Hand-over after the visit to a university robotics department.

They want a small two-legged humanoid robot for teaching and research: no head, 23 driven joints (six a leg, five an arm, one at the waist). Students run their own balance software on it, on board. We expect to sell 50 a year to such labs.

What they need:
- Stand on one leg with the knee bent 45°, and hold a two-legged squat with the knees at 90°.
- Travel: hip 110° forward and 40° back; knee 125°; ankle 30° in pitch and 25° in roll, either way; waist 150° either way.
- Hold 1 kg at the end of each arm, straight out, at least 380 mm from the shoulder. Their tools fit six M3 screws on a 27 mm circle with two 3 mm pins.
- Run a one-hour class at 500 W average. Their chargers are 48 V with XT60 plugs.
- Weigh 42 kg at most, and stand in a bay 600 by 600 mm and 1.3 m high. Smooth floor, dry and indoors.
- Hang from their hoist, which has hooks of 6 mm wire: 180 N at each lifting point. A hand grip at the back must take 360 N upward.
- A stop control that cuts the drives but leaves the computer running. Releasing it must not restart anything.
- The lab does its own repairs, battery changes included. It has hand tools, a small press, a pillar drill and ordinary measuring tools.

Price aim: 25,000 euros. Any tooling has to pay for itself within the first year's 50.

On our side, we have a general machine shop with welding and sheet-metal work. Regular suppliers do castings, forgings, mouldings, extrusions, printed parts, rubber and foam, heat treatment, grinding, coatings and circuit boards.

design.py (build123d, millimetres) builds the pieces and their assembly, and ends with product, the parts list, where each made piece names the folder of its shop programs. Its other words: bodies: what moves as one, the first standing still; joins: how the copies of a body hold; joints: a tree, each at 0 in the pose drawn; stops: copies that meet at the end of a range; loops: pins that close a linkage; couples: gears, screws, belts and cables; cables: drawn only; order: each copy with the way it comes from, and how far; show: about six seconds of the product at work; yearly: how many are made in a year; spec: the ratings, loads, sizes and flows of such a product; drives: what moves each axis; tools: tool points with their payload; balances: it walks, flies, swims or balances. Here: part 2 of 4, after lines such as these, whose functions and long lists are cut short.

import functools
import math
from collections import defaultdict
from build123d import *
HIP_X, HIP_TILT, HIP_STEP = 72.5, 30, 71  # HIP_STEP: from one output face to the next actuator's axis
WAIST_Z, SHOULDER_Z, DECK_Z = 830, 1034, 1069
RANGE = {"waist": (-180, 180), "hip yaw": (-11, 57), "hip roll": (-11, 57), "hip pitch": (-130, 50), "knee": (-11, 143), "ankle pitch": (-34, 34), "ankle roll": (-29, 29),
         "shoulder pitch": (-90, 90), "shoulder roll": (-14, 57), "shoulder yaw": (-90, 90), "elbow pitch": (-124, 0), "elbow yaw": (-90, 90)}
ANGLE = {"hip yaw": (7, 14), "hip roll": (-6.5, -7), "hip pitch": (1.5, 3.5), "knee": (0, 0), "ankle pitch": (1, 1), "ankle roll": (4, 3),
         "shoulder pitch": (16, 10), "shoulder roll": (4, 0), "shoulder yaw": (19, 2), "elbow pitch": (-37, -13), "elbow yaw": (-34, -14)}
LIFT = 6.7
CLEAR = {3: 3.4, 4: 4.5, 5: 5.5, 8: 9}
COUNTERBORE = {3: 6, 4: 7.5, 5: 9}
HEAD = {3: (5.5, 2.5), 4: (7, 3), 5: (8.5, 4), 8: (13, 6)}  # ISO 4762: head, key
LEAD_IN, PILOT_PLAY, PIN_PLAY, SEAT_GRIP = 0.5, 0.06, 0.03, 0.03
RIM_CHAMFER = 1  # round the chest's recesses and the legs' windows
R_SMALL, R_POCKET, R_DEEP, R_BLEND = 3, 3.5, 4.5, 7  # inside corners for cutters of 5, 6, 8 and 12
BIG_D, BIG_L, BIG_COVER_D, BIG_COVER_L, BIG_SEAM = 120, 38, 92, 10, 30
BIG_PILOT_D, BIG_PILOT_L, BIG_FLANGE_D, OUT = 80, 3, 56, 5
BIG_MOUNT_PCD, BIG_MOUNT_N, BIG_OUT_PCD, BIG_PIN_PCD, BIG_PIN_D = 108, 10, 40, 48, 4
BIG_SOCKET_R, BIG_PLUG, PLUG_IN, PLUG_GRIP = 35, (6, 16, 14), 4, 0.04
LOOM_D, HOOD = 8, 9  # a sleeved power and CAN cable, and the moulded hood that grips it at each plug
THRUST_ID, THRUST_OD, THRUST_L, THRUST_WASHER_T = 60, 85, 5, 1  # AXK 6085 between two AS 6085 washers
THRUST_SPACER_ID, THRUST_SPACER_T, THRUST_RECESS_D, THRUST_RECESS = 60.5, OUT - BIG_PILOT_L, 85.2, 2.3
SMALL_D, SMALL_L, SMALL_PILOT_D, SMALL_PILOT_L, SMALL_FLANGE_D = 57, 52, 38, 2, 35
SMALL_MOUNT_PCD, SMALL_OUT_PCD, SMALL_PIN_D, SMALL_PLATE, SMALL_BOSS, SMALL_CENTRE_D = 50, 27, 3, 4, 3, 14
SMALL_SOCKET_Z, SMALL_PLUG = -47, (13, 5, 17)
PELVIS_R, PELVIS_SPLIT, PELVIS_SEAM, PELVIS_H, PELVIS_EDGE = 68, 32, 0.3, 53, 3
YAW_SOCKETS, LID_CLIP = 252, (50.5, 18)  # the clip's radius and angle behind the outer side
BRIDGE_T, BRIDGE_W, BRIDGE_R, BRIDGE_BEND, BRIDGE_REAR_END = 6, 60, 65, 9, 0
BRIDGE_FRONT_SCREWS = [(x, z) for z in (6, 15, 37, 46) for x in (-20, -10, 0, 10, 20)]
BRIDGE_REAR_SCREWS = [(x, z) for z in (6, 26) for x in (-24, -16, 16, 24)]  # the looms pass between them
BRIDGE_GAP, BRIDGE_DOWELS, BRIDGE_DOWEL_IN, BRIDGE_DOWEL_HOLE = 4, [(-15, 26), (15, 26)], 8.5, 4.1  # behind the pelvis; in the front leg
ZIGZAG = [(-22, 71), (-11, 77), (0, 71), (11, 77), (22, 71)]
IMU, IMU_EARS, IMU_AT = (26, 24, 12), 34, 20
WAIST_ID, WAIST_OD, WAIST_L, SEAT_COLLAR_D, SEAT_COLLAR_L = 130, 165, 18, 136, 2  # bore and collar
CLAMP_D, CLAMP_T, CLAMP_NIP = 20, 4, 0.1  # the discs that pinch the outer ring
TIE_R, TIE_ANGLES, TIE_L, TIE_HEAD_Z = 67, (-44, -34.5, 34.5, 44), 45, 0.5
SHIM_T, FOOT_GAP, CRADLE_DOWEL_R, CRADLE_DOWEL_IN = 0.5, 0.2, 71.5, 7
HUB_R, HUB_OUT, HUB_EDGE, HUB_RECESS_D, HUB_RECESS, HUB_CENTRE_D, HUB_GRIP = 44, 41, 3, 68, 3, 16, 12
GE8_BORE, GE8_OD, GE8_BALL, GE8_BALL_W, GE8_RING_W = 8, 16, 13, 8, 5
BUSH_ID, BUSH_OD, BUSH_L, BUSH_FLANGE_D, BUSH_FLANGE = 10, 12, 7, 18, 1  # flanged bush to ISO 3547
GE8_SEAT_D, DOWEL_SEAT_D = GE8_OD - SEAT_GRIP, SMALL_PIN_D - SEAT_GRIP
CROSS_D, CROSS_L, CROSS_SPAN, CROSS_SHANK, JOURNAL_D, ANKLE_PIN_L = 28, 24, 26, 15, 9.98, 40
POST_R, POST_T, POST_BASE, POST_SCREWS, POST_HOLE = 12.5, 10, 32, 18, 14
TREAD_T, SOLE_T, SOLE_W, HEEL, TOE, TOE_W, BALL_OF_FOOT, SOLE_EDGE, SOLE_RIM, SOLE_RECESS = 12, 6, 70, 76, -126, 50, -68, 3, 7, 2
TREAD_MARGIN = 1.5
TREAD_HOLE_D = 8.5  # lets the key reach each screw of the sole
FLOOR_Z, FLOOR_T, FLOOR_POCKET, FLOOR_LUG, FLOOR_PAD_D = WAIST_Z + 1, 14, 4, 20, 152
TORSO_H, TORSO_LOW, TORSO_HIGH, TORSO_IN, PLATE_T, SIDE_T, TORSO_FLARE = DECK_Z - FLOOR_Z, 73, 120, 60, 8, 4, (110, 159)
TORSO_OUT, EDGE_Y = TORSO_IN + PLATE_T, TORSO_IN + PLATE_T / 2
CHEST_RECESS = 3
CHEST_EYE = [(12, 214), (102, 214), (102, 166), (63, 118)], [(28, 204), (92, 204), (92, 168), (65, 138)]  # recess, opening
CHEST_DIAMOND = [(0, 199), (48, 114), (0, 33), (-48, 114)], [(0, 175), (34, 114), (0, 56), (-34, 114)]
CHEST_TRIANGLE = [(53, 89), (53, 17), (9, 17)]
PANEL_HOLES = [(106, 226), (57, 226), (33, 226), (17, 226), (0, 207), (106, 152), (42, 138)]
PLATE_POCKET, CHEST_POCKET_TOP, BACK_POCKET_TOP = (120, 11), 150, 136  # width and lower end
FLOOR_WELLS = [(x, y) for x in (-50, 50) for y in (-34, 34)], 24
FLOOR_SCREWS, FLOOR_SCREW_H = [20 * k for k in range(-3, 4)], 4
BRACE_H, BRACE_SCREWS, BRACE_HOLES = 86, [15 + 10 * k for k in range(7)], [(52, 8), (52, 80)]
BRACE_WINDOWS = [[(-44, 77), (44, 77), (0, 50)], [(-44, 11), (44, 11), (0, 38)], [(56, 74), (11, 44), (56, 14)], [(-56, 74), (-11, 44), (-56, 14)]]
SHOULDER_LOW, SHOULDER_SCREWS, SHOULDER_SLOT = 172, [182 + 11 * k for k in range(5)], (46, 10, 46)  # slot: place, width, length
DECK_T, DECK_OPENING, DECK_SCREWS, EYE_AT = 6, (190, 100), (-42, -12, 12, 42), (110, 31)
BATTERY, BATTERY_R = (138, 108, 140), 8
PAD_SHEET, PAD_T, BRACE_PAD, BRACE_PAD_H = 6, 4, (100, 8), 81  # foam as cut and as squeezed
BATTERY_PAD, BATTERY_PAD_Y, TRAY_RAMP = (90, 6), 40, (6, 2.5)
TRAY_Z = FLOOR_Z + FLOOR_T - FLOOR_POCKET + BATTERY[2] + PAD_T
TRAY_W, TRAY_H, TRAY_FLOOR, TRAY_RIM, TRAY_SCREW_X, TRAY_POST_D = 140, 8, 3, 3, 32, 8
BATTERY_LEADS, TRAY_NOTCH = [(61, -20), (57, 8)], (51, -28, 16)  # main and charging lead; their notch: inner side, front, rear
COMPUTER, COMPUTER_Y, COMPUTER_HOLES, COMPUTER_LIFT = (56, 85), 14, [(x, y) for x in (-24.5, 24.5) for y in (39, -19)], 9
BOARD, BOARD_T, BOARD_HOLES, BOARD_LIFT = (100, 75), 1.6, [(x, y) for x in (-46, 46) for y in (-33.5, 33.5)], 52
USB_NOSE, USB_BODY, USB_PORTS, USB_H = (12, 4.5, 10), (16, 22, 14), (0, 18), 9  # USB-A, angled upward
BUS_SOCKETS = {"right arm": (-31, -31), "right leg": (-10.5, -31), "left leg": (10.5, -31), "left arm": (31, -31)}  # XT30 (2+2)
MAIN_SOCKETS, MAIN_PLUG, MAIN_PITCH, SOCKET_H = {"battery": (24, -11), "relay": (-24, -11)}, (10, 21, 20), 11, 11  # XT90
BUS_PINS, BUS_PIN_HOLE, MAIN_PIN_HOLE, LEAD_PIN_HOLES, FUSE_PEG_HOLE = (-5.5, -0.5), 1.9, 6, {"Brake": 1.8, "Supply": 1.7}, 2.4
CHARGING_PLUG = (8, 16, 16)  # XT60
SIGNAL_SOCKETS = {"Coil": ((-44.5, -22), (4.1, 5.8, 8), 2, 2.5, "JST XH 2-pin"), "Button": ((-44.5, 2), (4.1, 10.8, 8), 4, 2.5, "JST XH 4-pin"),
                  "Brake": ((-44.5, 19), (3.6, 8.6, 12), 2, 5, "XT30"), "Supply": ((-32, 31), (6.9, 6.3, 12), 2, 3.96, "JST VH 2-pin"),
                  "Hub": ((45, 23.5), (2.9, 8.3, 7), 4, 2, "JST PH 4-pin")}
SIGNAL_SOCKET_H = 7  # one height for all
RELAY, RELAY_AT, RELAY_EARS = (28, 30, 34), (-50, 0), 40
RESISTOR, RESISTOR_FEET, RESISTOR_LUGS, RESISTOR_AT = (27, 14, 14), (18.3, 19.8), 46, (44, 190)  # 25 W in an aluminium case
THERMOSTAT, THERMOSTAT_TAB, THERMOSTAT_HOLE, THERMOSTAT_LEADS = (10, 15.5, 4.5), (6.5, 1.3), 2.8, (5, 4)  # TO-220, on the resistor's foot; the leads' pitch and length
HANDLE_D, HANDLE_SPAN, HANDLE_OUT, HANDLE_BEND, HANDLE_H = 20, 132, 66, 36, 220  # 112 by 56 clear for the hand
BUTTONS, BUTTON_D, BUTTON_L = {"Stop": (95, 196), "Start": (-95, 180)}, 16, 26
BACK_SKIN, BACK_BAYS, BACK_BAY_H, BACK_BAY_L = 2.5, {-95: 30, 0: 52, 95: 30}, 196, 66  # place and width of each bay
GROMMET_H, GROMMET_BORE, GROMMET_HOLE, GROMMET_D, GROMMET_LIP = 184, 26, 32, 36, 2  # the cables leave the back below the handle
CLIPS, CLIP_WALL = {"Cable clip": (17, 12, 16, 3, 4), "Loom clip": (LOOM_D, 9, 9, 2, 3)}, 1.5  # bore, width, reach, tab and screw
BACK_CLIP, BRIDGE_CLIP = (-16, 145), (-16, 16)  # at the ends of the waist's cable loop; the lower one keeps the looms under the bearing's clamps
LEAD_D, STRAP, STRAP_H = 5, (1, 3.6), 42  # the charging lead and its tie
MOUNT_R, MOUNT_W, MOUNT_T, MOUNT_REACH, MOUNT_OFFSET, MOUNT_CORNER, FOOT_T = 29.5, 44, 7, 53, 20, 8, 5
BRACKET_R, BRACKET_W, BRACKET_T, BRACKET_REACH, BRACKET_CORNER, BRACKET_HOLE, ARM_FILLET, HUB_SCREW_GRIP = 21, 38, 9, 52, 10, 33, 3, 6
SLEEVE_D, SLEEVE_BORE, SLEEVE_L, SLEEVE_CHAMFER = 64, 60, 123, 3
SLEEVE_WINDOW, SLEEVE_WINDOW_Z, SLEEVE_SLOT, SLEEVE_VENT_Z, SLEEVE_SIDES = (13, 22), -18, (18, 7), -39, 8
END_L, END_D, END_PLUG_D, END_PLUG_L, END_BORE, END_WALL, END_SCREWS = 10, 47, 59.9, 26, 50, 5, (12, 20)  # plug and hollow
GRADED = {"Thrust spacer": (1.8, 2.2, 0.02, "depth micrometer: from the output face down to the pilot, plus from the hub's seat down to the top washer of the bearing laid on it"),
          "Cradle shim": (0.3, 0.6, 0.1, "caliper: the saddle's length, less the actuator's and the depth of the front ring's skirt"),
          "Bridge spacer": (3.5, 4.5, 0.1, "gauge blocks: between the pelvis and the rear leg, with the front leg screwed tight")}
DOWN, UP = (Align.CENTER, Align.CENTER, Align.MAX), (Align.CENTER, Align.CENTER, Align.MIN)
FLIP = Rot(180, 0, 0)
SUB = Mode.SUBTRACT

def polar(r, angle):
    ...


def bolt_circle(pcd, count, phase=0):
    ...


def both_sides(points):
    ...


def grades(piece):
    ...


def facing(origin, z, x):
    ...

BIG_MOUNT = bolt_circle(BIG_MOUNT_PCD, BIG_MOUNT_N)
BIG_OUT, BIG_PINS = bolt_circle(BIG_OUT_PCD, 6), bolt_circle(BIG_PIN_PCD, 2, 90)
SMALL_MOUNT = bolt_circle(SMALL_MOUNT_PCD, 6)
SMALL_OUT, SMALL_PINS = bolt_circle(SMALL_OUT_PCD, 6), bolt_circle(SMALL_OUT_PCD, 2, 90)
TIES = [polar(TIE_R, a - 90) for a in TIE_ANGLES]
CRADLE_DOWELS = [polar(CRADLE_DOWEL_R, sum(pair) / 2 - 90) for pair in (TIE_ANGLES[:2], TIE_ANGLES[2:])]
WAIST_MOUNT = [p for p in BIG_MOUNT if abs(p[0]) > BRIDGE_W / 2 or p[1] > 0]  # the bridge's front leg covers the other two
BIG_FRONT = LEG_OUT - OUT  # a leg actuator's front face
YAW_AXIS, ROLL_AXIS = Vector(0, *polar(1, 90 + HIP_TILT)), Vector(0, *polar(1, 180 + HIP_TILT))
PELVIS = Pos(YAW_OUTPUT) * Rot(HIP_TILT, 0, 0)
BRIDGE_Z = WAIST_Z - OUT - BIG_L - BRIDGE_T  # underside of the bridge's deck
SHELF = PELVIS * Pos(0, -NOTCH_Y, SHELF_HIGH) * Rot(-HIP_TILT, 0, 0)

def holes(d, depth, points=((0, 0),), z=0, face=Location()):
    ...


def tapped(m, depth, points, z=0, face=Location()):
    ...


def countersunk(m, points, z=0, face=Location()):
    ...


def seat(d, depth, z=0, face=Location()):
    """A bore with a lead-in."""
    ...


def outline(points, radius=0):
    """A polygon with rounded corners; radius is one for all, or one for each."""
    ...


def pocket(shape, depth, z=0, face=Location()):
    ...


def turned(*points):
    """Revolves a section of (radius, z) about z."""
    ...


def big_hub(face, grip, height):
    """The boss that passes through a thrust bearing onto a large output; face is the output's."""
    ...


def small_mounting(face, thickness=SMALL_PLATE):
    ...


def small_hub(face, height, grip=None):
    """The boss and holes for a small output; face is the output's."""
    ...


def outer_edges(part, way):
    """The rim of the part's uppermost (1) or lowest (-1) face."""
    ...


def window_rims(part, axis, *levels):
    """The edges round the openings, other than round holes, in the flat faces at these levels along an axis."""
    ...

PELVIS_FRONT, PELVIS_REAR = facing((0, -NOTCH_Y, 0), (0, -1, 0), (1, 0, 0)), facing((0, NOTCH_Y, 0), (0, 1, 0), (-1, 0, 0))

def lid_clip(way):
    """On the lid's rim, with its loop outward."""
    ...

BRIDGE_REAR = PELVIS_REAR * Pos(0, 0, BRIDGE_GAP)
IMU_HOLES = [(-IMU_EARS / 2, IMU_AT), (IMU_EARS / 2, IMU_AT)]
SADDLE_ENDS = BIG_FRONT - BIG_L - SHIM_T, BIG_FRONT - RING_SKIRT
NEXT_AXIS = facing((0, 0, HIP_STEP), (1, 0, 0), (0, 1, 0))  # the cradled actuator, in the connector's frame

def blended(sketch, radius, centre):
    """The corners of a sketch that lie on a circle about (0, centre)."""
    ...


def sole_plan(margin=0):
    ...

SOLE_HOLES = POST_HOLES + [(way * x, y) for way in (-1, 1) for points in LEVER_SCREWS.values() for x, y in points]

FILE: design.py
def make_sole_plate():
    """Drilled for the lever on either side, so that it serves both feet."""
    with BuildPart() as sole:
        extrude(sole_plan(), SOLE_T, dir=(0, 0, 1))
        fillet(outer_edges(sole, 1), SOLE_EDGE)
        with BuildSketch(mode=Mode.PRIVATE) as dishes:
            add(sole_plan(-SOLE_RIM))
            Rectangle(2 * SOLE_W, 2 * (CROSS_SPAN + POST_T + SOLE_RIM), mode=SUB)
            fillet([v for v in dishes.vertices() if abs(v.Y) < CROSS_SPAN + POST_T + SOLE_RIM + 1], R_BLEND)
        pocket(dishes.sketch, SOLE_RECESS, SOLE_T)
        holes(CLEAR[4], SOLE_T, SOLE_HOLES, SOLE_T)
        countersunk(4, SOLE_HOLES, face=FLIP)
    return sole.part


@functools.cache
def make_tread():
    with BuildPart() as tread:
        extrude(sole_plan(TREAD_MARGIN), TREAD_T, dir=(0, 0, 1))
        holes(TREAD_HOLE_D, TREAD_T, SOLE_HOLES, TREAD_T)
    return tread.part


# Torso

FLOOR_LUGS = [(x * (TORSO_LOW + SIDE_T - FLOOR_LUG / 2), y * (TORSO_OUT - FLOOR_LUG / 2)) for x in (-1, 1) for y in (-1, 1)]


def make_battery_floor():
    """Its lugs slip over the waist bearing's outer ring, and are a little shorter than that, so that the clamps pinch it."""
    pad, lug = WAIST_Z - FLOOR_Z, WAIST_L - CLAMP_NIP
    lug_ends = Pos(0, 0, pad - lug) * FLIP
    with BuildPart() as floor:
        with BuildSketch():
            with Locations(*FLOOR_LUGS):
                RectangleRounded(FLOOR_LUG, FLOOR_LUG, 2)
        extrude(amount=pad - lug)
        holes(FLOOR_PAD_D, WAIST_L)
        seat(WAIST_OD + PILOT_PLAY, lug, face=lug_ends)
        tapped(4, 10, FLOOR_LUGS, face=lug_ends)
        Box(2 * TORSO_LOW, 2 * TORSO_IN, FLOOR_T, align=UP)
        holes(THRUST_OD + 1, pad + THRUST_L, face=FLIP)
        big_hub(Pos(0, 0, pad), 4, FLOOR_T - pad)
        with BuildSketch(mode=Mode.PRIVATE) as bay:  # open to the left, where the pack slides out once the brace is off
            with Locations((0, 0), (TORSO_LOW, 0)):
                RectangleRounded(BATTERY[0] + 1, BATTERY[1] + 1, BATTERY_R)
        pocket(bay.sketch, FLOOR_POCKET, FLOOR_T)
        holes(FLOOR_WELLS[1], FLOOR_T - 2, FLOOR_WELLS[0], FLOOR_T)
        for way in (-1, 1):
            tapped(4, 9, [(x, FLOOR_SCREW_H) for x in FLOOR_SCREWS], face=facing((0, way * TORSO_IN, 0), (0, way, 0), (-way, 0, 0)))
    return floor.part


TRAY_SCREWS = [(x, TRAY_Z + TRAY_H / 2 - FLOOR_Z) for x in (-TRAY_SCREW_X, TRAY_SCREW_X)]


def torso_plate():
    """What chest and back have in common. z = 0 is the inner face."""
    half = [(TORSO_LOW, 0), (TORSO_LOW, TORSO_FLARE[0]), (TORSO_HIGH, TORSO_FLARE[1]), (TORSO_HIGH, TORSO_H)]
    extrude(outline(half + [(-x, y) for x, y in half[::-1]], [0, 12, 12, 0, 0, 12, 12, 0]), PLATE_T, dir=(0, 0, 1))
    holes(CLEAR[4], PLATE_T, [(x, FLOOR_SCREW_H) for x in FLOOR_SCREWS], PLATE_T)
    holes(CLEAR[3], PLATE_T, TRAY_SCREWS, PLATE_T)
    holes(COUNTERBORE[3], 3, TRAY_SCREWS, PLATE_T)
    for way in (-1, 1):
        for x, heights in ((TORSO_LOW, BRACE_SCREWS), (TORSO_HIGH, SHOULDER_SCREWS)):
            tapped(4, 7, [(way * y, 0) for y in heights], face=facing((way * x, 0, PLATE_T / 2), (way, 0, 0), (0, way, 0)))


def plate_pocket(high):
    width, low = PLATE_POCKET
    return outline([(-width / 2, low), (width / 2, low), (width / 2, high), (-width / 2, high)], R_BLEND)


def make_chest_plate():
    with BuildPart() as chest:
        torso_plate()
        for points in (*both_sides(CHEST_EYE[0]), CHEST_DIAMOND[0], *both_sides(CHEST_TRIANGLE)):
            pocket(outline(points, R_POCKET), CHEST_RECESS, PLATE_T)
        for points in (*both_sides(CHEST_EYE[1]), CHEST_DIAMOND[1]):
            pocket(outline(points, R_POCKET), PLATE_T, PLATE_T)
        chamfer(window_rims(chest, Axis.Z, PLATE_T, PLATE_T - CHEST_RECESS), RIM_CHAMFER)
        chamfer(outer_edges(chest, 1).sort_by(Axis.Y)[1:], RIM_CHAMFER)
        pocket(plate_pocket(CHEST_POCKET_TOP), CHEST_RECESS, CHEST_RECESS)
        holes(3, PLATE_T, sorted(set(sum(both_sides(PANEL_HOLES), []))), PLATE_T)  # for the display panels
    return chest.part


HANDLE_HOLES = [(-HANDLE_SPAN / 2, HANDLE_H), (HANDLE_SPAN / 2, HANDLE_H)]
RESISTOR_HOLES = [(way * RESISTOR_FEET[0] / 2, way * RESISTOR_FEET[1] / 2) for way in (-1, 1)]
RESISTOR_SEAT = Pos(*RESISTOR_AT) * Rot(0, 180, 0)


def make_back_plate():
    depth = PLATE_T - BACK_SKIN
    with BuildPart() as back:
        torso_plate()
        pocket(plate_pocket(BACK_POCKET_TOP), depth, depth)
        with BuildSketch():
            for x, width in BACK_BAYS.items():
                with Locations((x, BACK_BAY_H)):
                    RectangleRounded(width, BACK_BAY_L, R_BLEND)
        extrude(amount=depth, mode=SUB)
        holes(CLEAR[8], PLATE_T, HANDLE_HOLES, PLATE_T)
        holes(BUTTON_D + 0.2, PLATE_T, BUTTONS.values(), PLATE_T)
        holes(GROMMET_HOLE, PLATE_T, [(0, GROMMET_H)], PLATE_T)
        holes(3, PLATE_T, RESISTOR_HOLES, face=RESISTOR_SEAT)
        holes(4, PLATE_T, [BACK_CLIP], PLATE_T)
    return back.part


def edge_screws(heights):
    return [(x, y) for x in (-EDGE_Y, EDGE_Y) for y in heights]


def make_side_brace():
    with BuildPart() as brace:
        extrude(outline([(-TORSO_OUT, 0), (TORSO_OUT, 0), (TORSO_OUT, BRACE_H), (-TORSO_OUT, BRACE_H)], [0, 0, 3, 3]), SIDE_T, dir=(0, 0, 1))
        for points in BRACE_WINDOWS:
            pocket(outline(points, R_POCKET), SIDE_T, SIDE_T)
        holes(CLEAR[4], SIDE_T, edge_screws(BRACE_SCREWS), SIDE_T)
        holes(3, SIDE_T, sum(both_sides(BRACE_HOLES), []), SIDE_T)  # for the display panels
    return brace.part


SHOULDER_H = SHOULDER_Z - FLOOR_Z
DECK_HOLES = [(x, TORSO_H - DECK_T / 2) for x in DECK_SCREWS]


def make_shoulder_plate():
    place, width, length = SHOULDER_SLOT
    with BuildPart() as plate:
        extrude(outline([(-TORSO_OUT, SHOULDER_LOW), (TORSO_OUT, SHOULDER_LOW), (TORSO_OUT, TORSO_H), (-TORSO_OUT, TORSO_H)], [3, 3, 0, 0]), SIDE_T, dir=(0, 0, 1))
        small_mounting(Pos(0, SHOULDER_H))
        with BuildSketch():
            with Locations((-place, SHOULDER_H + 1), (place, SHOULDER_H + 1)):
                SlotOverall(length, width, rotation=90)
        extrude(amount=SIDE_T, mode=SUB)
        holes(CLEAR[4], SIDE_T, edge_screws(SHOULDER_SCREWS), SIDE_T)
        holes(CLEAR[3], SIDE_T, DECK_HOLES, SIDE_T)
    return plate.part


EYES = [(x * EYE_AT[0], y * EYE_AT[1]) for x in (-1, 1) for y in (-1, 1)]


def make_deck():
    with BuildPart() as deck:
        with BuildSketch():
            Rectangle(2 * TORSO_HIGH, 2 * TORSO_IN)
            RectangleRounded(*DECK_OPENING, 12, mode=SUB)
        extrude(amount=DECK_T)
        holes(4, DECK_T, EYES, DECK_T)
        for way in (-1, 1):
            tapped(3, 7, [(y, DECK_T / 2) for y in DECK_SCREWS], face=facing((way * TORSO_HIGH, 0, 0), (way, 0, 0), (0, way, 0)))
    return deck.part


COMPUTER_POSTS = [(x, y + COMPUTER_Y) for x, y in COMPUTER_HOLES]
RELAY_HOLES = [(RELAY_AT[0], RELAY_AT[1] + way * RELAY_EARS / 2) for way in (-1, 1)]


def make_board_tray():
    """Holds the battery down and carries computer, relay and board"""
    with BuildPart() as tray:
        with BuildSketch():
            RectangleRounded(TRAY_W, 2 * TORSO_IN, 4)
        extrude(amount=TRAY_H)
        with BuildSketch(Plane.XY.offset(TRAY_FLOOR)):
            RectangleRounded(TRAY_W - 2 * TRAY_RIM, 2 * (TORSO_IN - TRAY_RIM), 3)
            with GridLocations(2 * TRAY_SCREW_X, 2 * (TORSO_IN - 6), 2, 2):
                Rectangle(8, 14, mode=SUB)
        extrude(amount=TRAY_H, mode=SUB)
        for points, d, height, pilot, depth in ((COMPUTER_POSTS, 6, COMPUTER_LIFT, 1.7, 7), (RELAY_HOLES, TRAY_POST_D, TRAY_H + 3, 2.3, 9.5), (BOARD_HOLES, TRAY_POST_D, BOARD_LIFT, 2.3, 10)):
            with Locations(*points):
                Cylinder(d / 2, height, align=UP)
            holes(pilot, depth, points, height)
        for way in (-1, 1):
            holes(2.3, 10, [(x, TRAY_H / 2) for x in (-TRAY_SCREW_X, TRAY_SCREW_X)], face=facing((0, way * TORSO_IN, 0), (0, way, 0), (-way, 0, 0)))
        inner, front, rear = TRAY_NOTCH
        pocket(outline([(inner, front), (TRAY_W, front), (TRAY_W, rear), (inner, rear)], [4, 0, 0, 4]), TRAY_H, TRAY_H)
        run, rise = TRAY_RAMP  # leads the pack's pads under the tray
        extrude(Plane.XZ * outline([(TRAY_W / 2 - run, 0), (TRAY_W / 2, 0), (TRAY_W / 2, rise)]), TORSO_IN, both=True, mode=SUB)
    return tray.part


def make_battery_pad():
    """One of two strips that the tray squeezes by a third: 55 N in all, so that a hand pushes the pack out from the right"""
    with BuildPart() as pad:
        with BuildSketch():
            RectangleRounded(*BATTERY_PAD, 2)
        extrude(amount=PAD_SHEET)
    return pad.part


def make_brace_pad():
    """Between the pack and the left brace; it holds the pack against the closed end of its bay"""
    with BuildPart() as pad:
        with BuildSketch():
            RectangleRounded(*BRACE_PAD, 2)
        extrude(amount=PAD_SHEET)
    return pad.part


def make_handle():
    x = HANDLE_SPAN / 2
    with BuildPart() as handle:
        with BuildLine(Plane.XZ):
            FilletPolyline((-x, 0), (-x, HANDLE_OUT), (x, HANDLE_OUT), (x, 0), radius=HANDLE_BEND)
        with BuildSketch(Plane((-x, 0, 0))):
            Circle(HANDLE_D / 2)
        sweep()
        tapped(8, 14, [(-x, 0), (x, 0)], face=FLIP)
    return handle.part


def make_power_board():
    with BuildPart() as board:
        with BuildSketch():
            RectangleRounded(*BOARD, 3)
        extrude(amount=BOARD_T)
        holes(3.2, BOARD_T, BOARD_HOLES, BOARD_T)
        holes(MAIN_PIN_HOLE, BOARD_T, [(x + way * MAIN_PITCH / 2, y) for x, y in MAIN_SOCKETS.values() for way in (-1, 1)], BOARD_T)
        holes(FUSE_PEG_HOLE, BOARD_T, [(0, MAIN_SOCKETS["battery"][1])], BOARD_T)
        for name, size in LEAD_PIN_HOLES.items():
            (x, y), _, _, pitch, _ = SIGNAL_SOCKETS[name]
            holes(size, BOARD_T, [(x, y - pitch / 2), (x, y + pitch / 2)], BOARD_T)
        holes(BUS_PIN_HOLE, BOARD_T, [(x + pin, y) for x, y in BUS_SOCKETS.values() for pin in BUS_PINS], BOARD_T)
    return board.part


# Arms

def foot_face(reach, offset):
    """The output face under an angle piece's foot, which lies toward -y."""
    return facing((0, -reach, -offset), (0, 1, 0), (1, 0, 0))


def angle_piece(radius, width, low, high, reach, offset, corner):
    """A round plate from low to high, whose neck bends into a round foot on an output."""
    sole = SMALL_BOSS - reach
    with BuildSketch(mode=Mode.PRIVATE) as plan:
        Circle(radius)
        with Locations((0, sole / 2)):
            Rectangle(width, -sole)
        fillet(blended(plan, radius, 0), R_BLEND)
    extrude(Pos(0, 0, high) * plan.sketch, high + offset + width / 2, dir=(0, 0, -1))
    far = -offset - width
    side = [(radius + 1, high), (sole, high), (sole, far), (sole + FOOT_T, far), (sole + FOOT_T, low), (radius + 1, low)]
    extrude(Plane.YZ * outline(side, [0, corner, 0, 0, ARM_FILLET, 0]), radius + 1, both=True, mode=Mode.INTERSECT)
    with BuildSketch(mode=Mode.PRIVATE) as corners:
        with Locations((0, width / 2)):
            Rectangle(width + 2, width)
        Circle(width / 2, mode=SUB)
    pocket(corners.sketch, reach, reach, foot_face(reach, offset))
    small_hub(foot_face(reach, offset), SMALL_BOSS + FOOT_T)


def make_arm_mount():
    """Holds the shoulder roll or the elbow actuator; z = 0 is that actuator's front face."""
    with BuildPart() as mount:
        angle_piece(MOUNT_R, MOUNT_W, 0, MOUNT_T, MOUNT_REACH, MOUNT_OFFSET, MOUNT_CORNER)
        small_mounting(Location(), MOUNT_T)
    return mount.part


def make_arm_bracket():
    """Joins two outputs at right angles."""
    with BuildPart() as bracket:
        angle_piece(BRACKET_R, BRACKET_W, SMALL_BOSS, BRACKET_T, BRACKET_REACH, MOUNT_OFFSET + OUT, BRACKET_CORNER)
        small_hub(Location(), BRACKET_T, HUB_SCREW_GRIP)
        holes(3, BRACKET_T, [(0, -BRACKET_HOLE)], BRACKET_T)  # for the display panels
    return bracket.part


def radial(angle, z, r=SLEEVE_D / 2):
    return Rot(0, 0, angle) * facing((r, 0, z), (1, 0, 0), (0, 1, 0))


END_ANGLES = [30 + 60 * k for k in range(6)]
SLEEVE_SECTION = [(0, SMALL_PLATE), (SLEEVE_D / 2 - SLEEVE_CHAMFER, SMALL_PLATE), (SLEEVE_D / 2, SMALL_PLATE - SLEEVE_CHAMFER), (SLEEVE_D / 2, -SLEEVE_L), (0, -SLEEVE_L)]


def make_arm_sleeve():
    with BuildPart() as sleeve:
        turned(*SLEEVE_SECTION)
        seat(SLEEVE_BORE, SLEEVE_L, face=Pos(0, 0, -SLEEVE_L) * FLIP)
        small_mounting(Location())
        countersunk(3, SMALL_MOUNT, SMALL_PLATE)
        for k in range(SLEEVE_SIDES):
            side = radial(360 * k / SLEEVE_SIDES, 0)
            with BuildSketch(mode=Mode.PRIVATE) as openings:
                with Locations((0, SLEEVE_WINDOW_Z)):
                    RectangleRounded(*SLEEVE_WINDOW, R_SMALL)
                if k % 4 != 2:  # vents, and two lower slots for the plugs
                    with Locations((0, SLEEVE_VENT_Z if k % 2 else SMALL_SOCKET_Z)):
                        RectangleRounded(*SLEEVE_SLOT, R_SMALL)
            pocket(openings.sketch, 6, face=side)
        for angle in END_ANGLES:
            holes(CLEAR[3], 4, [(0, z) for z in END_SCREWS], face=radial(angle, -SLEEVE_L))
    return sleeve.part


END_SECTION = [(0, -END_L), (END_D / 2, -END_L), (SLEEVE_D / 2, -1), (SLEEVE_D / 2, 0), (END_PLUG_D / 2, 0), (END_PLUG_D / 2, END_PLUG_L - 1), (END_PLUG_D / 2 - 1, END_PLUG_L), (0, END_PLUG_L)]


END_HOLES, END_PINS = bolt_circle(SMALL_OUT_PCD, 6, 90), bolt_circle(SMALL_OUT_PCD, 2)


def make_arm_cap():
    """Closes a sleeve; its taper lets the elbow bend fully, and its end repeats a small output's hole pattern."""
    with BuildPart() as cap:
        turned(*END_SECTION)
        holes(END_BORE, END_PLUG_L + END_L - END_WALL, z=END_PLUG_L)
        holes(3, END_WALL, END_HOLES, END_WALL - END_L)
        holes(DOWEL_SEAT_D, END_WALL, END_PINS, END_WALL - END_L)
        holes(SMALL_CENTRE_D, END_WALL, z=END_WALL - END_L)
        for angle in END_ANGLES:
            holes(3, 8, [(0, z) for z in END_SCREWS], face=radial(angle, 0))
    return cap.part


def ring(bore, outside, low, high):
    turned((bore / 2, low), (outside / 2, low), (outside / 2, high), (bore / 2, high))


def inner_ring(bore, outside, low, high, corner):
    """A bearing's, with the corners of its bore taken off."""
    r = bore / 2
    with BuildPart() as part:
        turned((r + corner, low), (outside / 2, low), (outside / 2, high), (r + corner, high), (r, high - corner), (r, low + corner))
    return part.part


def plain_ring(bore, outside, low, high):
    with BuildPart() as part:
        ring(bore, outside, low, high)
    return part.part


def stator(bore, outside, low, high, slots, coil):
    """A lamination stack with a coil on each tooth."""
    with BuildPart() as stack:
        ring(bore, outside, low, high)
        with Locations((0, 0, (low + high) / 2)):
            with PolarLocations((bore + outside) / 4 + 0.5, slots):
                Box(*coil)
    return stack.part


def driver_board(d, z, way, chips):
    """The drive's board with its transistors; the encoder chip in the middle faces the rotor."""
    with BuildPart() as board:
        ring(0, d, z - BOARD_T, z)
        with Locations((0, 0, z)):
            Box(5, 5, 1, align=UP)
            with PolarLocations(way, chips, 30):
                Box(6, 5, 1, align=UP)
    return board.part


def make_large_housing():
    r, pilot = BIG_D / 2, BIG_PILOT_D / 2
    with BuildPart() as housing:
        turned((28.6, BIG_PILOT_L), (pilot - LEAD_IN, BIG_PILOT_L), (pilot, BIG_PILOT_L - LEAD_IN), (pilot, 0), (r - LEAD_IN, 0), (r, -LEAD_IN), (r, LEAD_IN - BIG_SEAM), (r - LEAD_IN, -BIG_SEAM),
               (57, -BIG_SEAM), (57, -9), (31, -9), (31, -6), (33, -6), (33, 2), (28.6, 2))
        holes(4, 8, BIG_MOUNT)
    return housing.part


def make_large_cover():
    r, cover, back = BIG_D / 2, BIG_COVER_D / 2, -BIG_L - BIG_COVER_L
    with BuildPart() as part:
        turned((9.5, -BIG_SEAM), (r, -BIG_SEAM), (r, LEAD_IN - BIG_L), (r - LEAD_IN, -BIG_L), (cover, -BIG_L), (cover, back + 1), (cover - 1, back), (0, back),
               (0, back + 2), (42, back + 2), (42, -35), (9.5, -35))
        holes(4, 7, BIG_MOUNT, BIG_L, FLIP)
        with Locations((0, 0, back)):
            with PolarLocations(BIG_SOCKET_R, 2):
                Box(BIG_PLUG[0] + 4, BIG_PLUG[1] + 4, PLUG_IN + 1, align=UP)
                Box(*BIG_PLUG[:2], PLUG_IN, align=UP, mode=SUB)
        holes(4.5, 1, bolt_circle(BIG_COVER_D - 9, 6, 30), -back, FLIP)  # the cover's own screws
    return part.part


def make_large_stator():
    return stator(73, 100, -23.5, -11.5, 36, (9, 5, 16))


def make_large_ring_gear():
    return plain_ring(65.2, 73, -24, -9)  # 108 teeth of module 0.6, drawn at the pitch circle


def make_large_output_bearing():
    return plain_ring(50.04, 66, -6, 2)  # crossed rollers, 50 x 66 x 8


def make_large_rotor_bearing():
    return plain_ring(10.04, 19, -35, -BIG_SEAM)


def make_large_driver():
    return driver_board(84, -39, 26, 6)


def make_large_rotor():
    """Bell with magnets, sun pinion of 12 teeth, and the encoder's magnet at the rear."""
    with BuildPart() as rotor:
        turned((0, -10.5), (3.4, -10.5), (3.4, -26.5), (50.5, -26.5), (50.5, -10.5), (55.5, -10.5), (55.5, -29), (6, -29), (6, -29.9), (5, -29.9), (5, -35.5), (3, -35.5), (3, -37.5), (0, -37.5))
        holes(26, 4, bolt_circle(64, 6), -26)
    return rotor.part


def make_large_output():
    """Flange, carrier and three planets of 48 teeth."""
    with BuildPart() as output:
        turned((HUB_CENTRE_D / 2, OUT), (BIG_FLANGE_D / 2 - LEAD_IN, OUT), (BIG_FLANGE_D / 2, OUT - LEAD_IN), (BIG_FLANGE_D / 2, 2.1), (25, 2.1), (25, -6.1), (27, -6.1), (27, -9.5), (0, -9.5), (0, 0), (HUB_CENTRE_D / 2, 0))
        with Locations((0, 0, -9.5)):
            with PolarLocations(18, 3):
                Cylinder(5, 2, align=DOWN)
        with Locations((0, 0, -11)):
            with PolarLocations(18, 3):
                Cylinder(14.3, 12, align=DOWN)
        holes(5, 9, BIG_OUT, OUT)
        with Locations(*[(x, y, OUT) for x, y in BIG_PINS]):
            Cylinder(BIG_PIN_D / 2, 4, align=UP)
        chamfer(output.edges().group_by(Axis.Z)[-1], 0.4)
    return output.part

def make_small_housing():
    r, pilot = SMALL_D / 2, SMALL_PILOT_D / 2
    with BuildPart() as housing:
        turned((17.8, SMALL_PILOT_L), (pilot - 0.3, SMALL_PILOT_L), (pilot, SMALL_PILOT_L - 0.3), (pilot, 0), (r - LEAD_IN, 0), (r, -LEAD_IN), (r, 1 - SMALL_L), (r - 1, -SMALL_L), (0, -SMALL_L),
               (0, 2 - SMALL_L), (23, 2 - SMALL_L), (23, -42), (4.02, -42), (4.02, -33), (8, -33), (8, -40), (26.5, -40), (26.5, -25), (23.5, -25), (23.5, -7), (19, -7), (19, -6), (20.5, -6), (20.5, -1), (17.8, -1))
        holes(3, 6, SMALL_MOUNT)
        with Locations(radial(0, SMALL_SOCKET_Z, r), radial(180, SMALL_SOCKET_Z, r)):
            Box(*SMALL_PLUG[:2], PLUG_IN, align=DOWN, mode=SUB)
    return housing.part


def make_small_stator():
    return stator(16, 43, -38, -33, 12, (9, 4.5, 8))


def make_small_ring_gear():
    return plain_ring(41, 47, -25, -7)  # serves both stages


def make_small_output_bearing():
    return plain_ring(30.04, 41, -6, -1)  # crossed rollers, 30 x 41 x 5


def make_small_driver():
    return driver_board(46, -45, 15, 6)


def make_small_rotor():
    with BuildPart() as rotor:
        turned((0, -19), (2.7, -19), (2.7, -26), (25.5, -26), (25.5, -39), (22, -39), (22, -28), (4, -28), (4, -43.5), (0, -43.5))
    return rotor.part


def make_small_output():
    """Flange, with the carriers and planets of both stages."""
    with BuildPart() as output:
        turned((5, OUT), (SMALL_FLANGE_D / 2 - 0.3, OUT), (SMALL_FLANGE_D / 2, OUT - 0.3), (SMALL_FLANGE_D / 2, -0.9), (15, -0.9), (15, -6.1), (16.5, -6.1), (16.5, -8.5), (0, -8.5), (0, 2), (5, 2))
        ring(0, 5.8, -17, -8.5)
        ring(0, 33, -18.5, -16.5)
        with Locations((0, 0, -8.5), (0, 0, -18.5)):
            with PolarLocations(11.7, 3):
                Cylinder(8.6, 6, align=DOWN)
        holes(3, 5, SMALL_OUT, OUT)
        with Locations(*[(x, y, OUT) for x, y in SMALL_PINS]):
            Cylinder(SMALL_PIN_D / 2, 3, align=UP)
    return output.part


def plug_body(x, y, z, hood=0):
    with BuildPart() as body:
        with Locations((0, 0, -PLUG_IN)):
            Box(x + PLUG_GRIP, y + PLUG_GRIP, z, align=UP)
        if hood:
            with Locations((0, 0, z - PLUG_IN)):
                Box(max(x + PLUG_GRIP, hood), max(y + PLUG_GRIP, hood), hood, align=DOWN)
    return body.part


def make_large_plug():
    return plug_body(*BIG_PLUG, HOOD)


def make_small_plug():
    return plug_body(*SMALL_PLUG, HOOD)


def make_usb_plug():
    with BuildPart() as body:
        Box(USB_NOSE[0] + PLUG_GRIP, USB_NOSE[1] + PLUG_GRIP, USB_NOSE[2], align=DOWN)
        with Locations((0, -USB_NOSE[1])):
            Box(*USB_BODY, align=(Align.CENTER, Align.MIN, Align.MIN))
    return body.part


def make_thrust_washer():
    return plain_ring(THRUST_ID, THRUST_OD, 0, THRUST_WASHER_T)


def make_thrust_cage():
    return plain_ring(THRUST_ID, THRUST_OD - 1, THRUST_WASHER_T, THRUST_L - THRUST_WASHER_T)


def make_waist_inner_ring():
    return inner_ring(WAIST_ID, 142, -WAIST_L, 0, 1.1)


def make_waist_outer_ring():
    with BuildPart() as outer:
        ring(153, WAIST_OD, -WAIST_L, 0)
        ring(142.06, 153, 1.5 - WAIST_L, -1.5)  # balls and shields
    return outer.part


def make_ankle_bush():
    """As fitted; z = 0 is the face that its flange lies on."""
    bore, r, end = (BUSH_ID + PIN_PLAY) / 2, (BUSH_OD + SEAT_GRIP) / 2, BUSH_FLANGE - BUSH_L
    with BuildPart() as bush:
        turned((bore, end), (r - 0.3, end), (r, end + 0.6), (r, 0), (BUSH_FLANGE_D / 2, 0), (BUSH_FLANGE_D / 2, BUSH_FLANGE), (bore + LEAD_IN, BUSH_FLANGE), (bore, BUSH_FLANGE - LEAD_IN))
    return bush.part


def make_rod_ball():
    with BuildPart() as ball:
        Sphere(GE8_BALL / 2)
        Box(GE8_OD, GE8_OD, GE8_BALL_W, mode=Mode.INTERSECT)
        Cylinder(GE8_BORE / 2, GE8_OD, mode=SUB)
        chamfer([edge for edge in ball.edges().filter_by(GeomType.CIRCLE) if abs(edge.radius - GE8_BORE / 2) < 0.01], 0.3)
    return ball.part


def make_rod_race():
    with BuildPart() as race:
        Cylinder(GE8_OD / 2, GE8_RING_W)
        Sphere(GE8_BALL / 2 + 0.03, mode=SUB)
    return race.part


def make_battery():
    with BuildPart() as pack:
        with BuildSketch():
            RectangleRounded(*BATTERY[:2], BATTERY_R)
        extrude(amount=BATTERY[2])
        chamfer(outer_edges(pack, 1) + outer_edges(pack, -1), 1.5)
    return pack.part


def usb_port(x):
    return facing((x, -COMPUTER[1] / 2, USB_H), (0, -1, 0), (1, 0, 0))


def make_computer():
    with BuildPart() as computer:
        Box(*COMPUTER, BOARD_T, align=UP)
        holes(2.7, BOARD_T, COMPUTER_HOLES, BOARD_T)
        with Locations((0, -COMPUTER[1] / 2 + 9, BOARD_T)):
            with GridLocations(18, 1, 3, 1):
                Box(15, 18, 15, align=UP)  # network and USB sockets
        with Locations(*map(usb_port, USB_PORTS)):
            Box(*USB_NOSE, align=DOWN, mode=SUB)
        with Locations((0, 8, BOARD_T)):
            Box(38, 40, 3, align=UP)
            with GridLocations(4.6, 1, 9, 1):
                Box(1.2, 40, 13, align=UP)  # heat sink
    return computer.part


def make_inertial_unit():
    with BuildPart() as unit:
        Box(*IMU, align=UP)
        Box(IMU_EARS + 7, 8, 2, align=UP)
        holes(CLEAR[3], 2, [(x, 0) for x, y in IMU_HOLES], 2)
    return unit.part


def make_stop_relay():
    with BuildPart() as relay:
        Box(*RELAY, align=UP)
        Box(10, RELAY_EARS + 8, 2, align=UP)
        holes(CLEAR[3], 2, [(0, y - RELAY_AT[1]) for x, y in RELAY_HOLES], 2)
    return relay.part


def make_brake_resistor():
    with BuildPart() as resistor:
        Box(*RESISTOR, align=UP)
        with Locations(*RESISTOR_HOLES):
            Box(8, 8, 2, align=UP)
        with Locations((0, 0, RESISTOR[2] / 2)):
            Box(RESISTOR_LUGS + 3, 3, 1)
        holes(CLEAR[3], 2, RESISTOR_HOLES, 2)
    return resistor.part


def make_brake_thermostat():
    """The origin is under the hole in its tab."""
    (width, length, height), (tab, tab_t), (pitch, lead) = THERMOSTAT, THERMOSTAT_TAB, THERMOSTAT_LEADS
    from_end = (Align.CENTER, Align.MIN, Align.MIN)
    with BuildPart() as thermostat:
        with Locations((0, -THERMOSTAT_HOLE)):
            Box(width, length, tab_t, align=from_end)
            with Locations((0, tab)):
                Box(width, length - tab, height, align=from_end)
            with Locations((-pitch / 2, length, height / 2), (pitch / 2, length, height / 2)):
                Box(1, lead, 0.5, align=(Align.CENTER, Align.MIN, Align.CENTER))
        holes(CLEAR[3], tab_t, z=tab_t)
    return thermostat.part


BUTTON_BODY = [(0, -BUTTON_L), (7, -BUTTON_L), (7, -12), (BUTTON_D / 2, -12), (BUTTON_D / 2, 0), (10, 0)]


def make_stop_button():
    with BuildPart() as button:
        turned(*BUTTON_BODY, (10, 6), (6, 6), (6, 11), (15, 11), (15, 16), (10, 20), (0, 21))
    return button.part


def make_start_button():
    """It lies below its rim, so that a knock doesn't start the drives."""
    with BuildPart() as button:
        turned(*BUTTON_BODY, (10, 4), (7, 4), (7, 3), (0, 3))
    return button.part


def make_button_nut():
    with BuildPart() as nut:
        with BuildSketch():
            RegularPolygon(9.5, 6, major_radius=False)
            Circle(BUTTON_D / 2, mode=SUB)
        extrude(amount=-4)
    return nut.part


def make_grommet():
    with BuildPart() as grommet:
        ring(GROMMET_BORE, GROMMET_D, -BACK_SKIN - GROMMET_LIP, GROMMET_LIP)
        fillet(grommet.edges().filter_by(GeomType.CIRCLE), 1.5)
        add(plain_ring(GROMMET_HOLE, 2 * GROMMET_D, -BACK_SKIN, 0), mode=SUB)
    return grommet.part


def board_socket(plug, height=SOCKET_H):
    with BuildPart() as socket:
        Box(plug[0] + 1.6, plug[1] + 1.6, height, align=UP)
        with Locations((0, 0, height)):
            Box(*plug[:2], PLUG_IN, align=DOWN, mode=SUB)
    return socket.part


def make_bus_socket():
    return board_socket(BIG_PLUG)


def make_main_socket():
    return board_socket(MAIN_PLUG)


def make_main_plug():
    return plug_body(*MAIN_PLUG)


def make_charging_plug():
    return plug_body(*CHARGING_PLUG)


def make_signal_socket(name):
    return board_socket(SIGNAL_SOCKETS[name][1], SIGNAL_SOCKET_H)


def make_signal_plug(name):
    return plug_body(*SIGNAL_SOCKETS[name][1])


def make_eye_bolt():
    with BuildPart() as eye:
        turned((0, -DECK_T - 1), (2, -DECK_T - 1), (2, 0), (4.5, 0), (4.5, 1.5), (2.5, 4), (0, 4))
        with Locations((0, 0, 9)):
            Torus(6, 1.75, rotation=(90, 0, 0))
    return eye.part


def clip_axis(piece):
    bore, _, reach, _, _ = CLIPS[piece]
    return Vector(reach, 0, bore / 2 + CLIP_WALL)


def make_clip(piece):
    bore, width, reach, tab, m = CLIPS[piece]
    with BuildPart() as clip:
        with Locations((-m, 0)):
            Box(reach + m, width, tab, align=(Align.MIN, Align.CENTER, Align.MIN))
        with Locations(Pos(clip_axis(piece)) * Rot(90, 0, 0)):
            Cylinder(bore / 2 + CLIP_WALL - 0.1, width)
            Cylinder(bore / 2, width, mode=SUB)
        holes(CLEAR[m], tab, z=tab)
    return clip.part


STRAP_SPAN = (TRAY_POST_D + LEAD_D) / 2 + 0.5


def make_cable_tie():
    """As drawn tight round a post of the tray and the charging lead."""
    band, width = STRAP
    with BuildPart() as tie:
        with BuildSketch():
            with Locations((STRAP_SPAN / 2 - 0.5, 0)):
                SlotCenterToCenter(STRAP_SPAN - 1, TRAY_POST_D + 2 * band)
                SlotCenterToCenter(STRAP_SPAN - 1, TRAY_POST_D, mode=SUB)
            with Locations((STRAP_SPAN / 2, TRAY_POST_D / 2 + 2.5)):
                Rectangle(5, 4)
        extrude(amount=width / 2, both=True)
    return tie.part


def make_cap_screw(m, length):
    head, key = HEAD[m]
    with BuildPart() as screw:
        tip = 0.12 * m
        turned((0, -length), (m / 2 - tip, -length), (m / 2, tip - length), (m / 2, 0), (head / 2, 0), (head / 2, 0.9 * m), (head / 2 - 0.1 * m, m), (0, m))
        with BuildSketch(Plane.XY.offset(m)):
            RegularPolygon(key / 2, 6, major_radius=False)
        extrude(amount=-0.55 * m, mode=SUB)
    return screw.part


def make_countersunk_screw(m, length):
    with BuildPart() as screw:
        turned((0, -length), (0.4 * m, -length), (m / 2, 0.1 * m - length), (m / 2, -0.62 * m), (1.12 * m, 0), (0, 0))
        with BuildSketch():
            RegularPolygon((m + 1) / 4, 6, major_radius=False)
        extrude(amount=-0.45 * m, mode=SUB)
    return screw.part


def make_tapping_screw(d, length):
    with BuildPart() as screw:
        turned((0, -length), (0.1 * d, -length), (d / 2, 0.8 * d - length), (d / 2, 0), (0.95 * d, 0), (0.95 * d, 0.48 * d), (0.62 * d, 0.83 * d), (0, 0.83 * d))
    return screw.part


def make_dowel(d, length):
    with BuildPart() as dowel:
        turned((0, 0), (0.4 * d, 0), (d / 2, 0.1 * d), (d / 2, length - 0.1 * d), (0.4 * d, length), (0, length))
    return dowel.part


def make_set_screw(m, length):
    with BuildPart() as screw:
        turned((0, -length), (0.38 * m, -length), (m / 2, 0.12 * m - length), (m / 2, 0), (0, 0))
        with BuildSketch():
            RegularPolygon(m / 4, 6, major_radius=False)
        extrude(amount=-0.75 * m, mode=SUB)
    return screw.part



POSE = {"pelvis": Pos(0, 0, LIFT)}
places, where, bodies = defaultdict(list), {}, defaultdict(list, pelvis=[])
joints, drives, couples, loops, stops, joins, tools, sockets, clips = [], [], [], [], [], [], [], {}, {}
order = []
open_steps = [order]
SIDES = (("left", 1, 0), ("right", -1, 1))
LARGE = dict(name="Large", case=("housing", "cover", "stator", "ring gear", "output bearing", "rotor bearing", "driver"), ratio=10, rated=40, peak=120, speed=1200)
SMALL = dict(name="Small", case=("housing", "stator", "ring gear", "output bearing", "driver"), ratio=40, rated=9, peak=27, speed=600)


def point(body, p):
    return (POSE[body] * Pos(p)).position


def heading(place, way):
    return (place * Pos(way)).position - place.position


def twist(start, end):
    """The angle from one frame to another about their common z."""
    x = heading(start.inverse() * end, (1, 0, 0))
    return math.degrees(math.atan2(x.Y, x.X))


def listed(vector):
    return [round(v, 4) for v in vector]


def hinge(name, on, moves, at, axis, angle=0, limits=None):
    POSE[moves] = POSE[on] * Pos(at) * Location((0, 0, 0), axis, angle) * Pos(-Vector(at))
    joints.append({"name": name, "type": "hinge", "on": on, "moves": moves, "at": listed(point(on, at)), "axis": listed(heading(POSE[on], axis))})
    if limits:
        joints[-1]["range"] = [round(limit - angle, 1) for limit in limits]


def axis_of(side, kind, on, moves, at, axis):
    hinge(f"{side} {kind}", on, moves, at, axis, ANGLE[kind][side == "right"], RANGE[kind])
    return f"{side} {kind}"


def put(piece, body, at):
    places[piece].append(POSE[body] * at)
    name = f"{piece}-{len(places[piece])}"
    where[name] = places[piece][-1]
    bodies[body].append(name)
    return name


def fit(names, travel, way=(0, 0, 1)):
    """A step of the assembly; way is in the frame of the first copy."""
    names = [names] if isinstance(names, str) else names
    open_steps[-1].append({"put": names, "from": listed(heading(where[names[0]], way)), "travel": travel})
    return names[0]


def fit_graded(piece, body, at, travel, way=(0, 0, 1)):
    """A step that begins with gauging the gap, and takes the nearest grade."""
    fit(put(piece, body, at), travel, way)
    open_steps[-1][-1].update(gauge=GRADED[piece][-1], grades=grades(piece))


def start_group(name):
    open_steps[-1].append({"group": name, "steps": []})
    open_steps.append(open_steps[-1][-1]["steps"])


def fit_group(lead, travel, way=(0, 0, 1), last=None):
    """With last, it comes in that far off its place, and is then pushed home."""
    open_steps.pop()
    way = heading(where[lead], way)
    moves = {"path": [listed(heading(where[lead], last)), listed(way * travel)]} if last else {"from": listed(way), "travel": travel}
    open_steps[-1].append({"put": ["@" + open_steps[-1][-1]["group"]], **moves})


def screws(size, body, face, points, z=0):
    """Every screw that goes into metal is set with medium thread locker."""
    length = float(size.rpartition("x")[2])
    fit([put(f"Screw {size}", body, face * Pos(x, y, z)) for x, y in points], length + 5)


def actuator(kind, joint, fixed, moving, output, clocking=0, name=None):
    """Puts a whole actuator behind the output face given, and returns its copies and its front face."""
    name, front = name or joint, output * Pos(0, 0, -OUT)
    case, size = front * Rot(0, 0, clocking), kind["name"]
    parent = next(j for j in joints if j["name"] == joint)
    hinge(f"{name} rotor", fixed, f"{name} rotor", front.position, heading(front, (0, 0, 1)))
    copies = {part: put(f"{size} {part}", fixed, case) for part in kind["case"]}
    copies["rotor"], copies["output"] = put(f"{size} rotor", f"{name} rotor", case), put(f"{size} output", moving, front)
    sense = round(Vector(parent["axis"]).dot(Vector(joints[-1]["axis"]))) * (1 if parent["on"] == fixed else -1)
    couples.append({"follows": f"{name} rotor", "drive": joint, "ratio": sense * kind["ratio"], "between": [copies["rotor"], copies["output"]], "unit": True})
    drives.append({"joint": joint, "by": [copies["stator"], copies["rotor"]], **{k: kind[k] for k in ("rated", "peak", "speed")}})
    if kind is LARGE:
        mouths = [case * Rot(0, 0, a) * Pos(BIG_SOCKET_R, 0, -BIG_L - BIG_COVER_L) * FLIP for a in (0, 180)]
    else:
        mouths = [case * radial(a, SMALL_SOCKET_Z, SMALL_D / 2) for a in (0, 180)]
    sockets[name] = size, fixed, mouths, copies["cover" if kind is LARGE else "housing"]
    return list(copies.values()), case


def thrust_spacer(fixed, output):
    fit_graded("Thrust spacer", fixed, output * Pos(0, 0, -THRUST_SPACER_T), 10)


def thrust_bearing(fixed, moving, output):
    """It is packed with grease, which holds it on the link's boss while the link is brought to the output."""
    fit([put("Thrust washer", fixed, output), put("Thrust cage", moving, output), put("Thrust washer", moving, output * Pos(0, 0, THRUST_L - THRUST_WASHER_T))], 15, (0, 0, -1))


def frame_dowels(body, face, points, depth, holder):
    pins = [put("Frame dowel", body, face * Pos(x, y, -depth)) for x, y in points]
    fit(pins, depth + 2)
    joins.extend([pin, holder, "press"] for pin in pins)


def cable_clip(name, piece, body, face):
    _, _, _, tab, m = CLIPS[piece]
    fit(put(piece, body, face), 20)
    screws(f"M{m}x{2 * m}", body, face, [(0, 0)], tab)
    clips[name] = body, face * Pos(clip_axis(piece))


def pelvis_and_waist():
    tray = fit(put("Pelvis tray", "pelvis", PELVIS), 10)
    outputs = {}
    for side, way, _ in SIDES:
        outputs[side] = PELVIS * Pos(way * HIP_X, 0, 0) * facing((0, 0, 0), (0, 0, -1), (0, -1, 0))
        joint = axis_of(side, "hip yaw", "pelvis", f"{side} hip yaw link", outputs[side].position, YAW_AXIS * way)
        copies, case = actuator(LARGE, joint, "pelvis", f"{side} hip yaw link", outputs[side], 270 - YAW_SOCKETS)
        fit(copies, 60, (0, 0, -1))
        screws("M4x12", "pelvis", case, BIG_MOUNT, OUT)
    fit(put("Pelvis lid", "pelvis", PELVIS), 30)
    for side, way, _ in SIDES:
        screws("M4x12", "pelvis", PELVIS * Pos(way * HIP_X, 0, PELVIS_H - 4), BIG_MOUNT)
        cable_clip(f"{side} lid", "Loom clip", "pelvis", PELVIS * lid_clip(way))
    frame_dowels("pelvis", PELVIS * PELVIS_FRONT, BRIDGE_DOWELS, BRIDGE_DOWEL_IN, tray)
    hinge("waist", "pelvis", "torso", (0, 0, WAIST_Z), (0, 0, 1), 0, RANGE["waist"])
    output = Pos(0, 0, WAIST_Z)
    start_group("waist")
    fit(put("Waist bridge", "pelvis", Pos(0, 0, BRIDGE_Z)), 10)
    start_group("inertial unit")
    shelf = fit(put("Sensor shelf", "pelvis", SHELF), 10)
    fit(put("Inertial unit", "pelvis", SHELF * Pos(0, IMU_AT)), 20)
    screws("M3x6", "pelvis", SHELF, IMU_HOLES, 2)
    fit_group(shelf, 80, (1, 0, 0))
    screws("M3x10", "pelvis", PELVIS * PELVIS_FRONT, ZIGZAG, BRIDGE_T)
    copies, case = actuator(LARGE, "waist", "pelvis", "torso", output)
    fit(copies, 20)
    screws("M4x12", "pelvis", Pos(0, 0, BRIDGE_Z) * FLIP, [(x, -y) for x, y in WAIST_MOUNT])
    start_group("waist bearing")
    cup = fit(put("Waist bearing seat", "pelvis", case), 10)
    joins.append([fit([put("Waist inner ring", "pelvis", output), put("Waist outer ring", "torso", output)], 25), cup, "press"])
    fit_group(cup, 30)
    screws("countersunk M4x12", "pelvis", case, BIG_MOUNT, OUT)
    thrust_spacer("pelvis", output)
    start_group("battery floor")
    floor = fit(put("Battery floor", "torso", Pos(0, 0, FLOOR_Z)), 10)
    thrust_bearing("pelvis", "torso", output)
    fit_group(floor, 30)
    screws("M5x12", "torso", output, BIG_OUT, 4)
    under = output * Pos(0, 0, -WAIST_L) * FLIP
    fit([put("Bearing clamp", "torso", under * Pos(x, y)) for x, y in FLOOR_LUGS], 10)
    screws("countersunk M4x12", "torso", under, FLOOR_LUGS, CLAMP_T)
    fit_group(tray, 80, last=(0, 0.2 - BRIDGE_GAP, 0))
    screws("M4x12", "pelvis", PELVIS * PELVIS_FRONT, BRIDGE_FRONT_SCREWS, BRIDGE_T)
    fit_graded("Bridge spacer", "pelvis", PELVIS * PELVIS_REAR, 40, (0, -1, 0))
    screws("M4x16", "pelvis", PELVIS * BRIDGE_REAR, BRIDGE_REAR_SCREWS, BRIDGE_T)
    cable_clip("bridge", "Cable clip", "pelvis", PELVIS * BRIDGE_REAR * Pos(*BRIDGE_CLIP, BRIDGE_T))
    return outputs


def hip_stage(joint, before, link, after, output, next_output, clocking):
    """Connector, clamp rings and the next actuator on one output. Returns the rear ring's outer face."""
    thrust_spacer(before, output)
    start_group(link)
    connector = fit(put("Hip connector", link, output), 10)
    frame_dowels(link, output * NEXT_AXIS * Pos(0, 0, SADDLE_ENDS[1]), CRADLE_DOWELS, CRADLE_DOWEL_IN, connector)
    thrust_bearing(before, link, output)
    fit_group(connector, 15)
    screws("M5x12", link, output, BIG_OUT, 4)
    front = output * NEXT_AXIS * Pos(0, 0, BIG_FRONT)
    rear = front * Pos(0, 0, -BIG_L - SHIM_T) * Rot(0, 180, 0)
    start_group(joint)
    fit(put("Rear clamp ring", link, rear), 10)
    fit_graded("Cradle shim", link, rear * Pos(0, 0, -SHIM_T), 10, (0, 0, -1))
    copies, case = actuator(LARGE, joint, link, after, next_output, twist(next_output, front) + clocking)
    fit(copies, 20)
    screws("M4x12", link, rear, BIG_MOUNT, BIG_COVER_L - 4)
    fit_group(connector, 40, last=(-2, 0, 0))
    fit(put("Front clamp ring", link, front), 20)
    screws("M4x12", link, front, BIG_MOUNT, OUT)
    screws(f"M4x{TIE_L}", link, front, TIES, TIE_HEAD_Z)
    return rear * Pos(0, 0, BIG_COVER_L)


def crank_angle(pivot, arm, heel, length):
    """How far a crank turns about +x for its rod to reach the heel."""
    low, high = -80, 80
    for _ in range(40):
        middle = (low + high) / 2
        tip = pivot + Vector(0, *polar(arm, middle))
        low, high = (middle, high) if ((tip - heel).length < length) == (arm > 0) else (low, middle)
    return middle
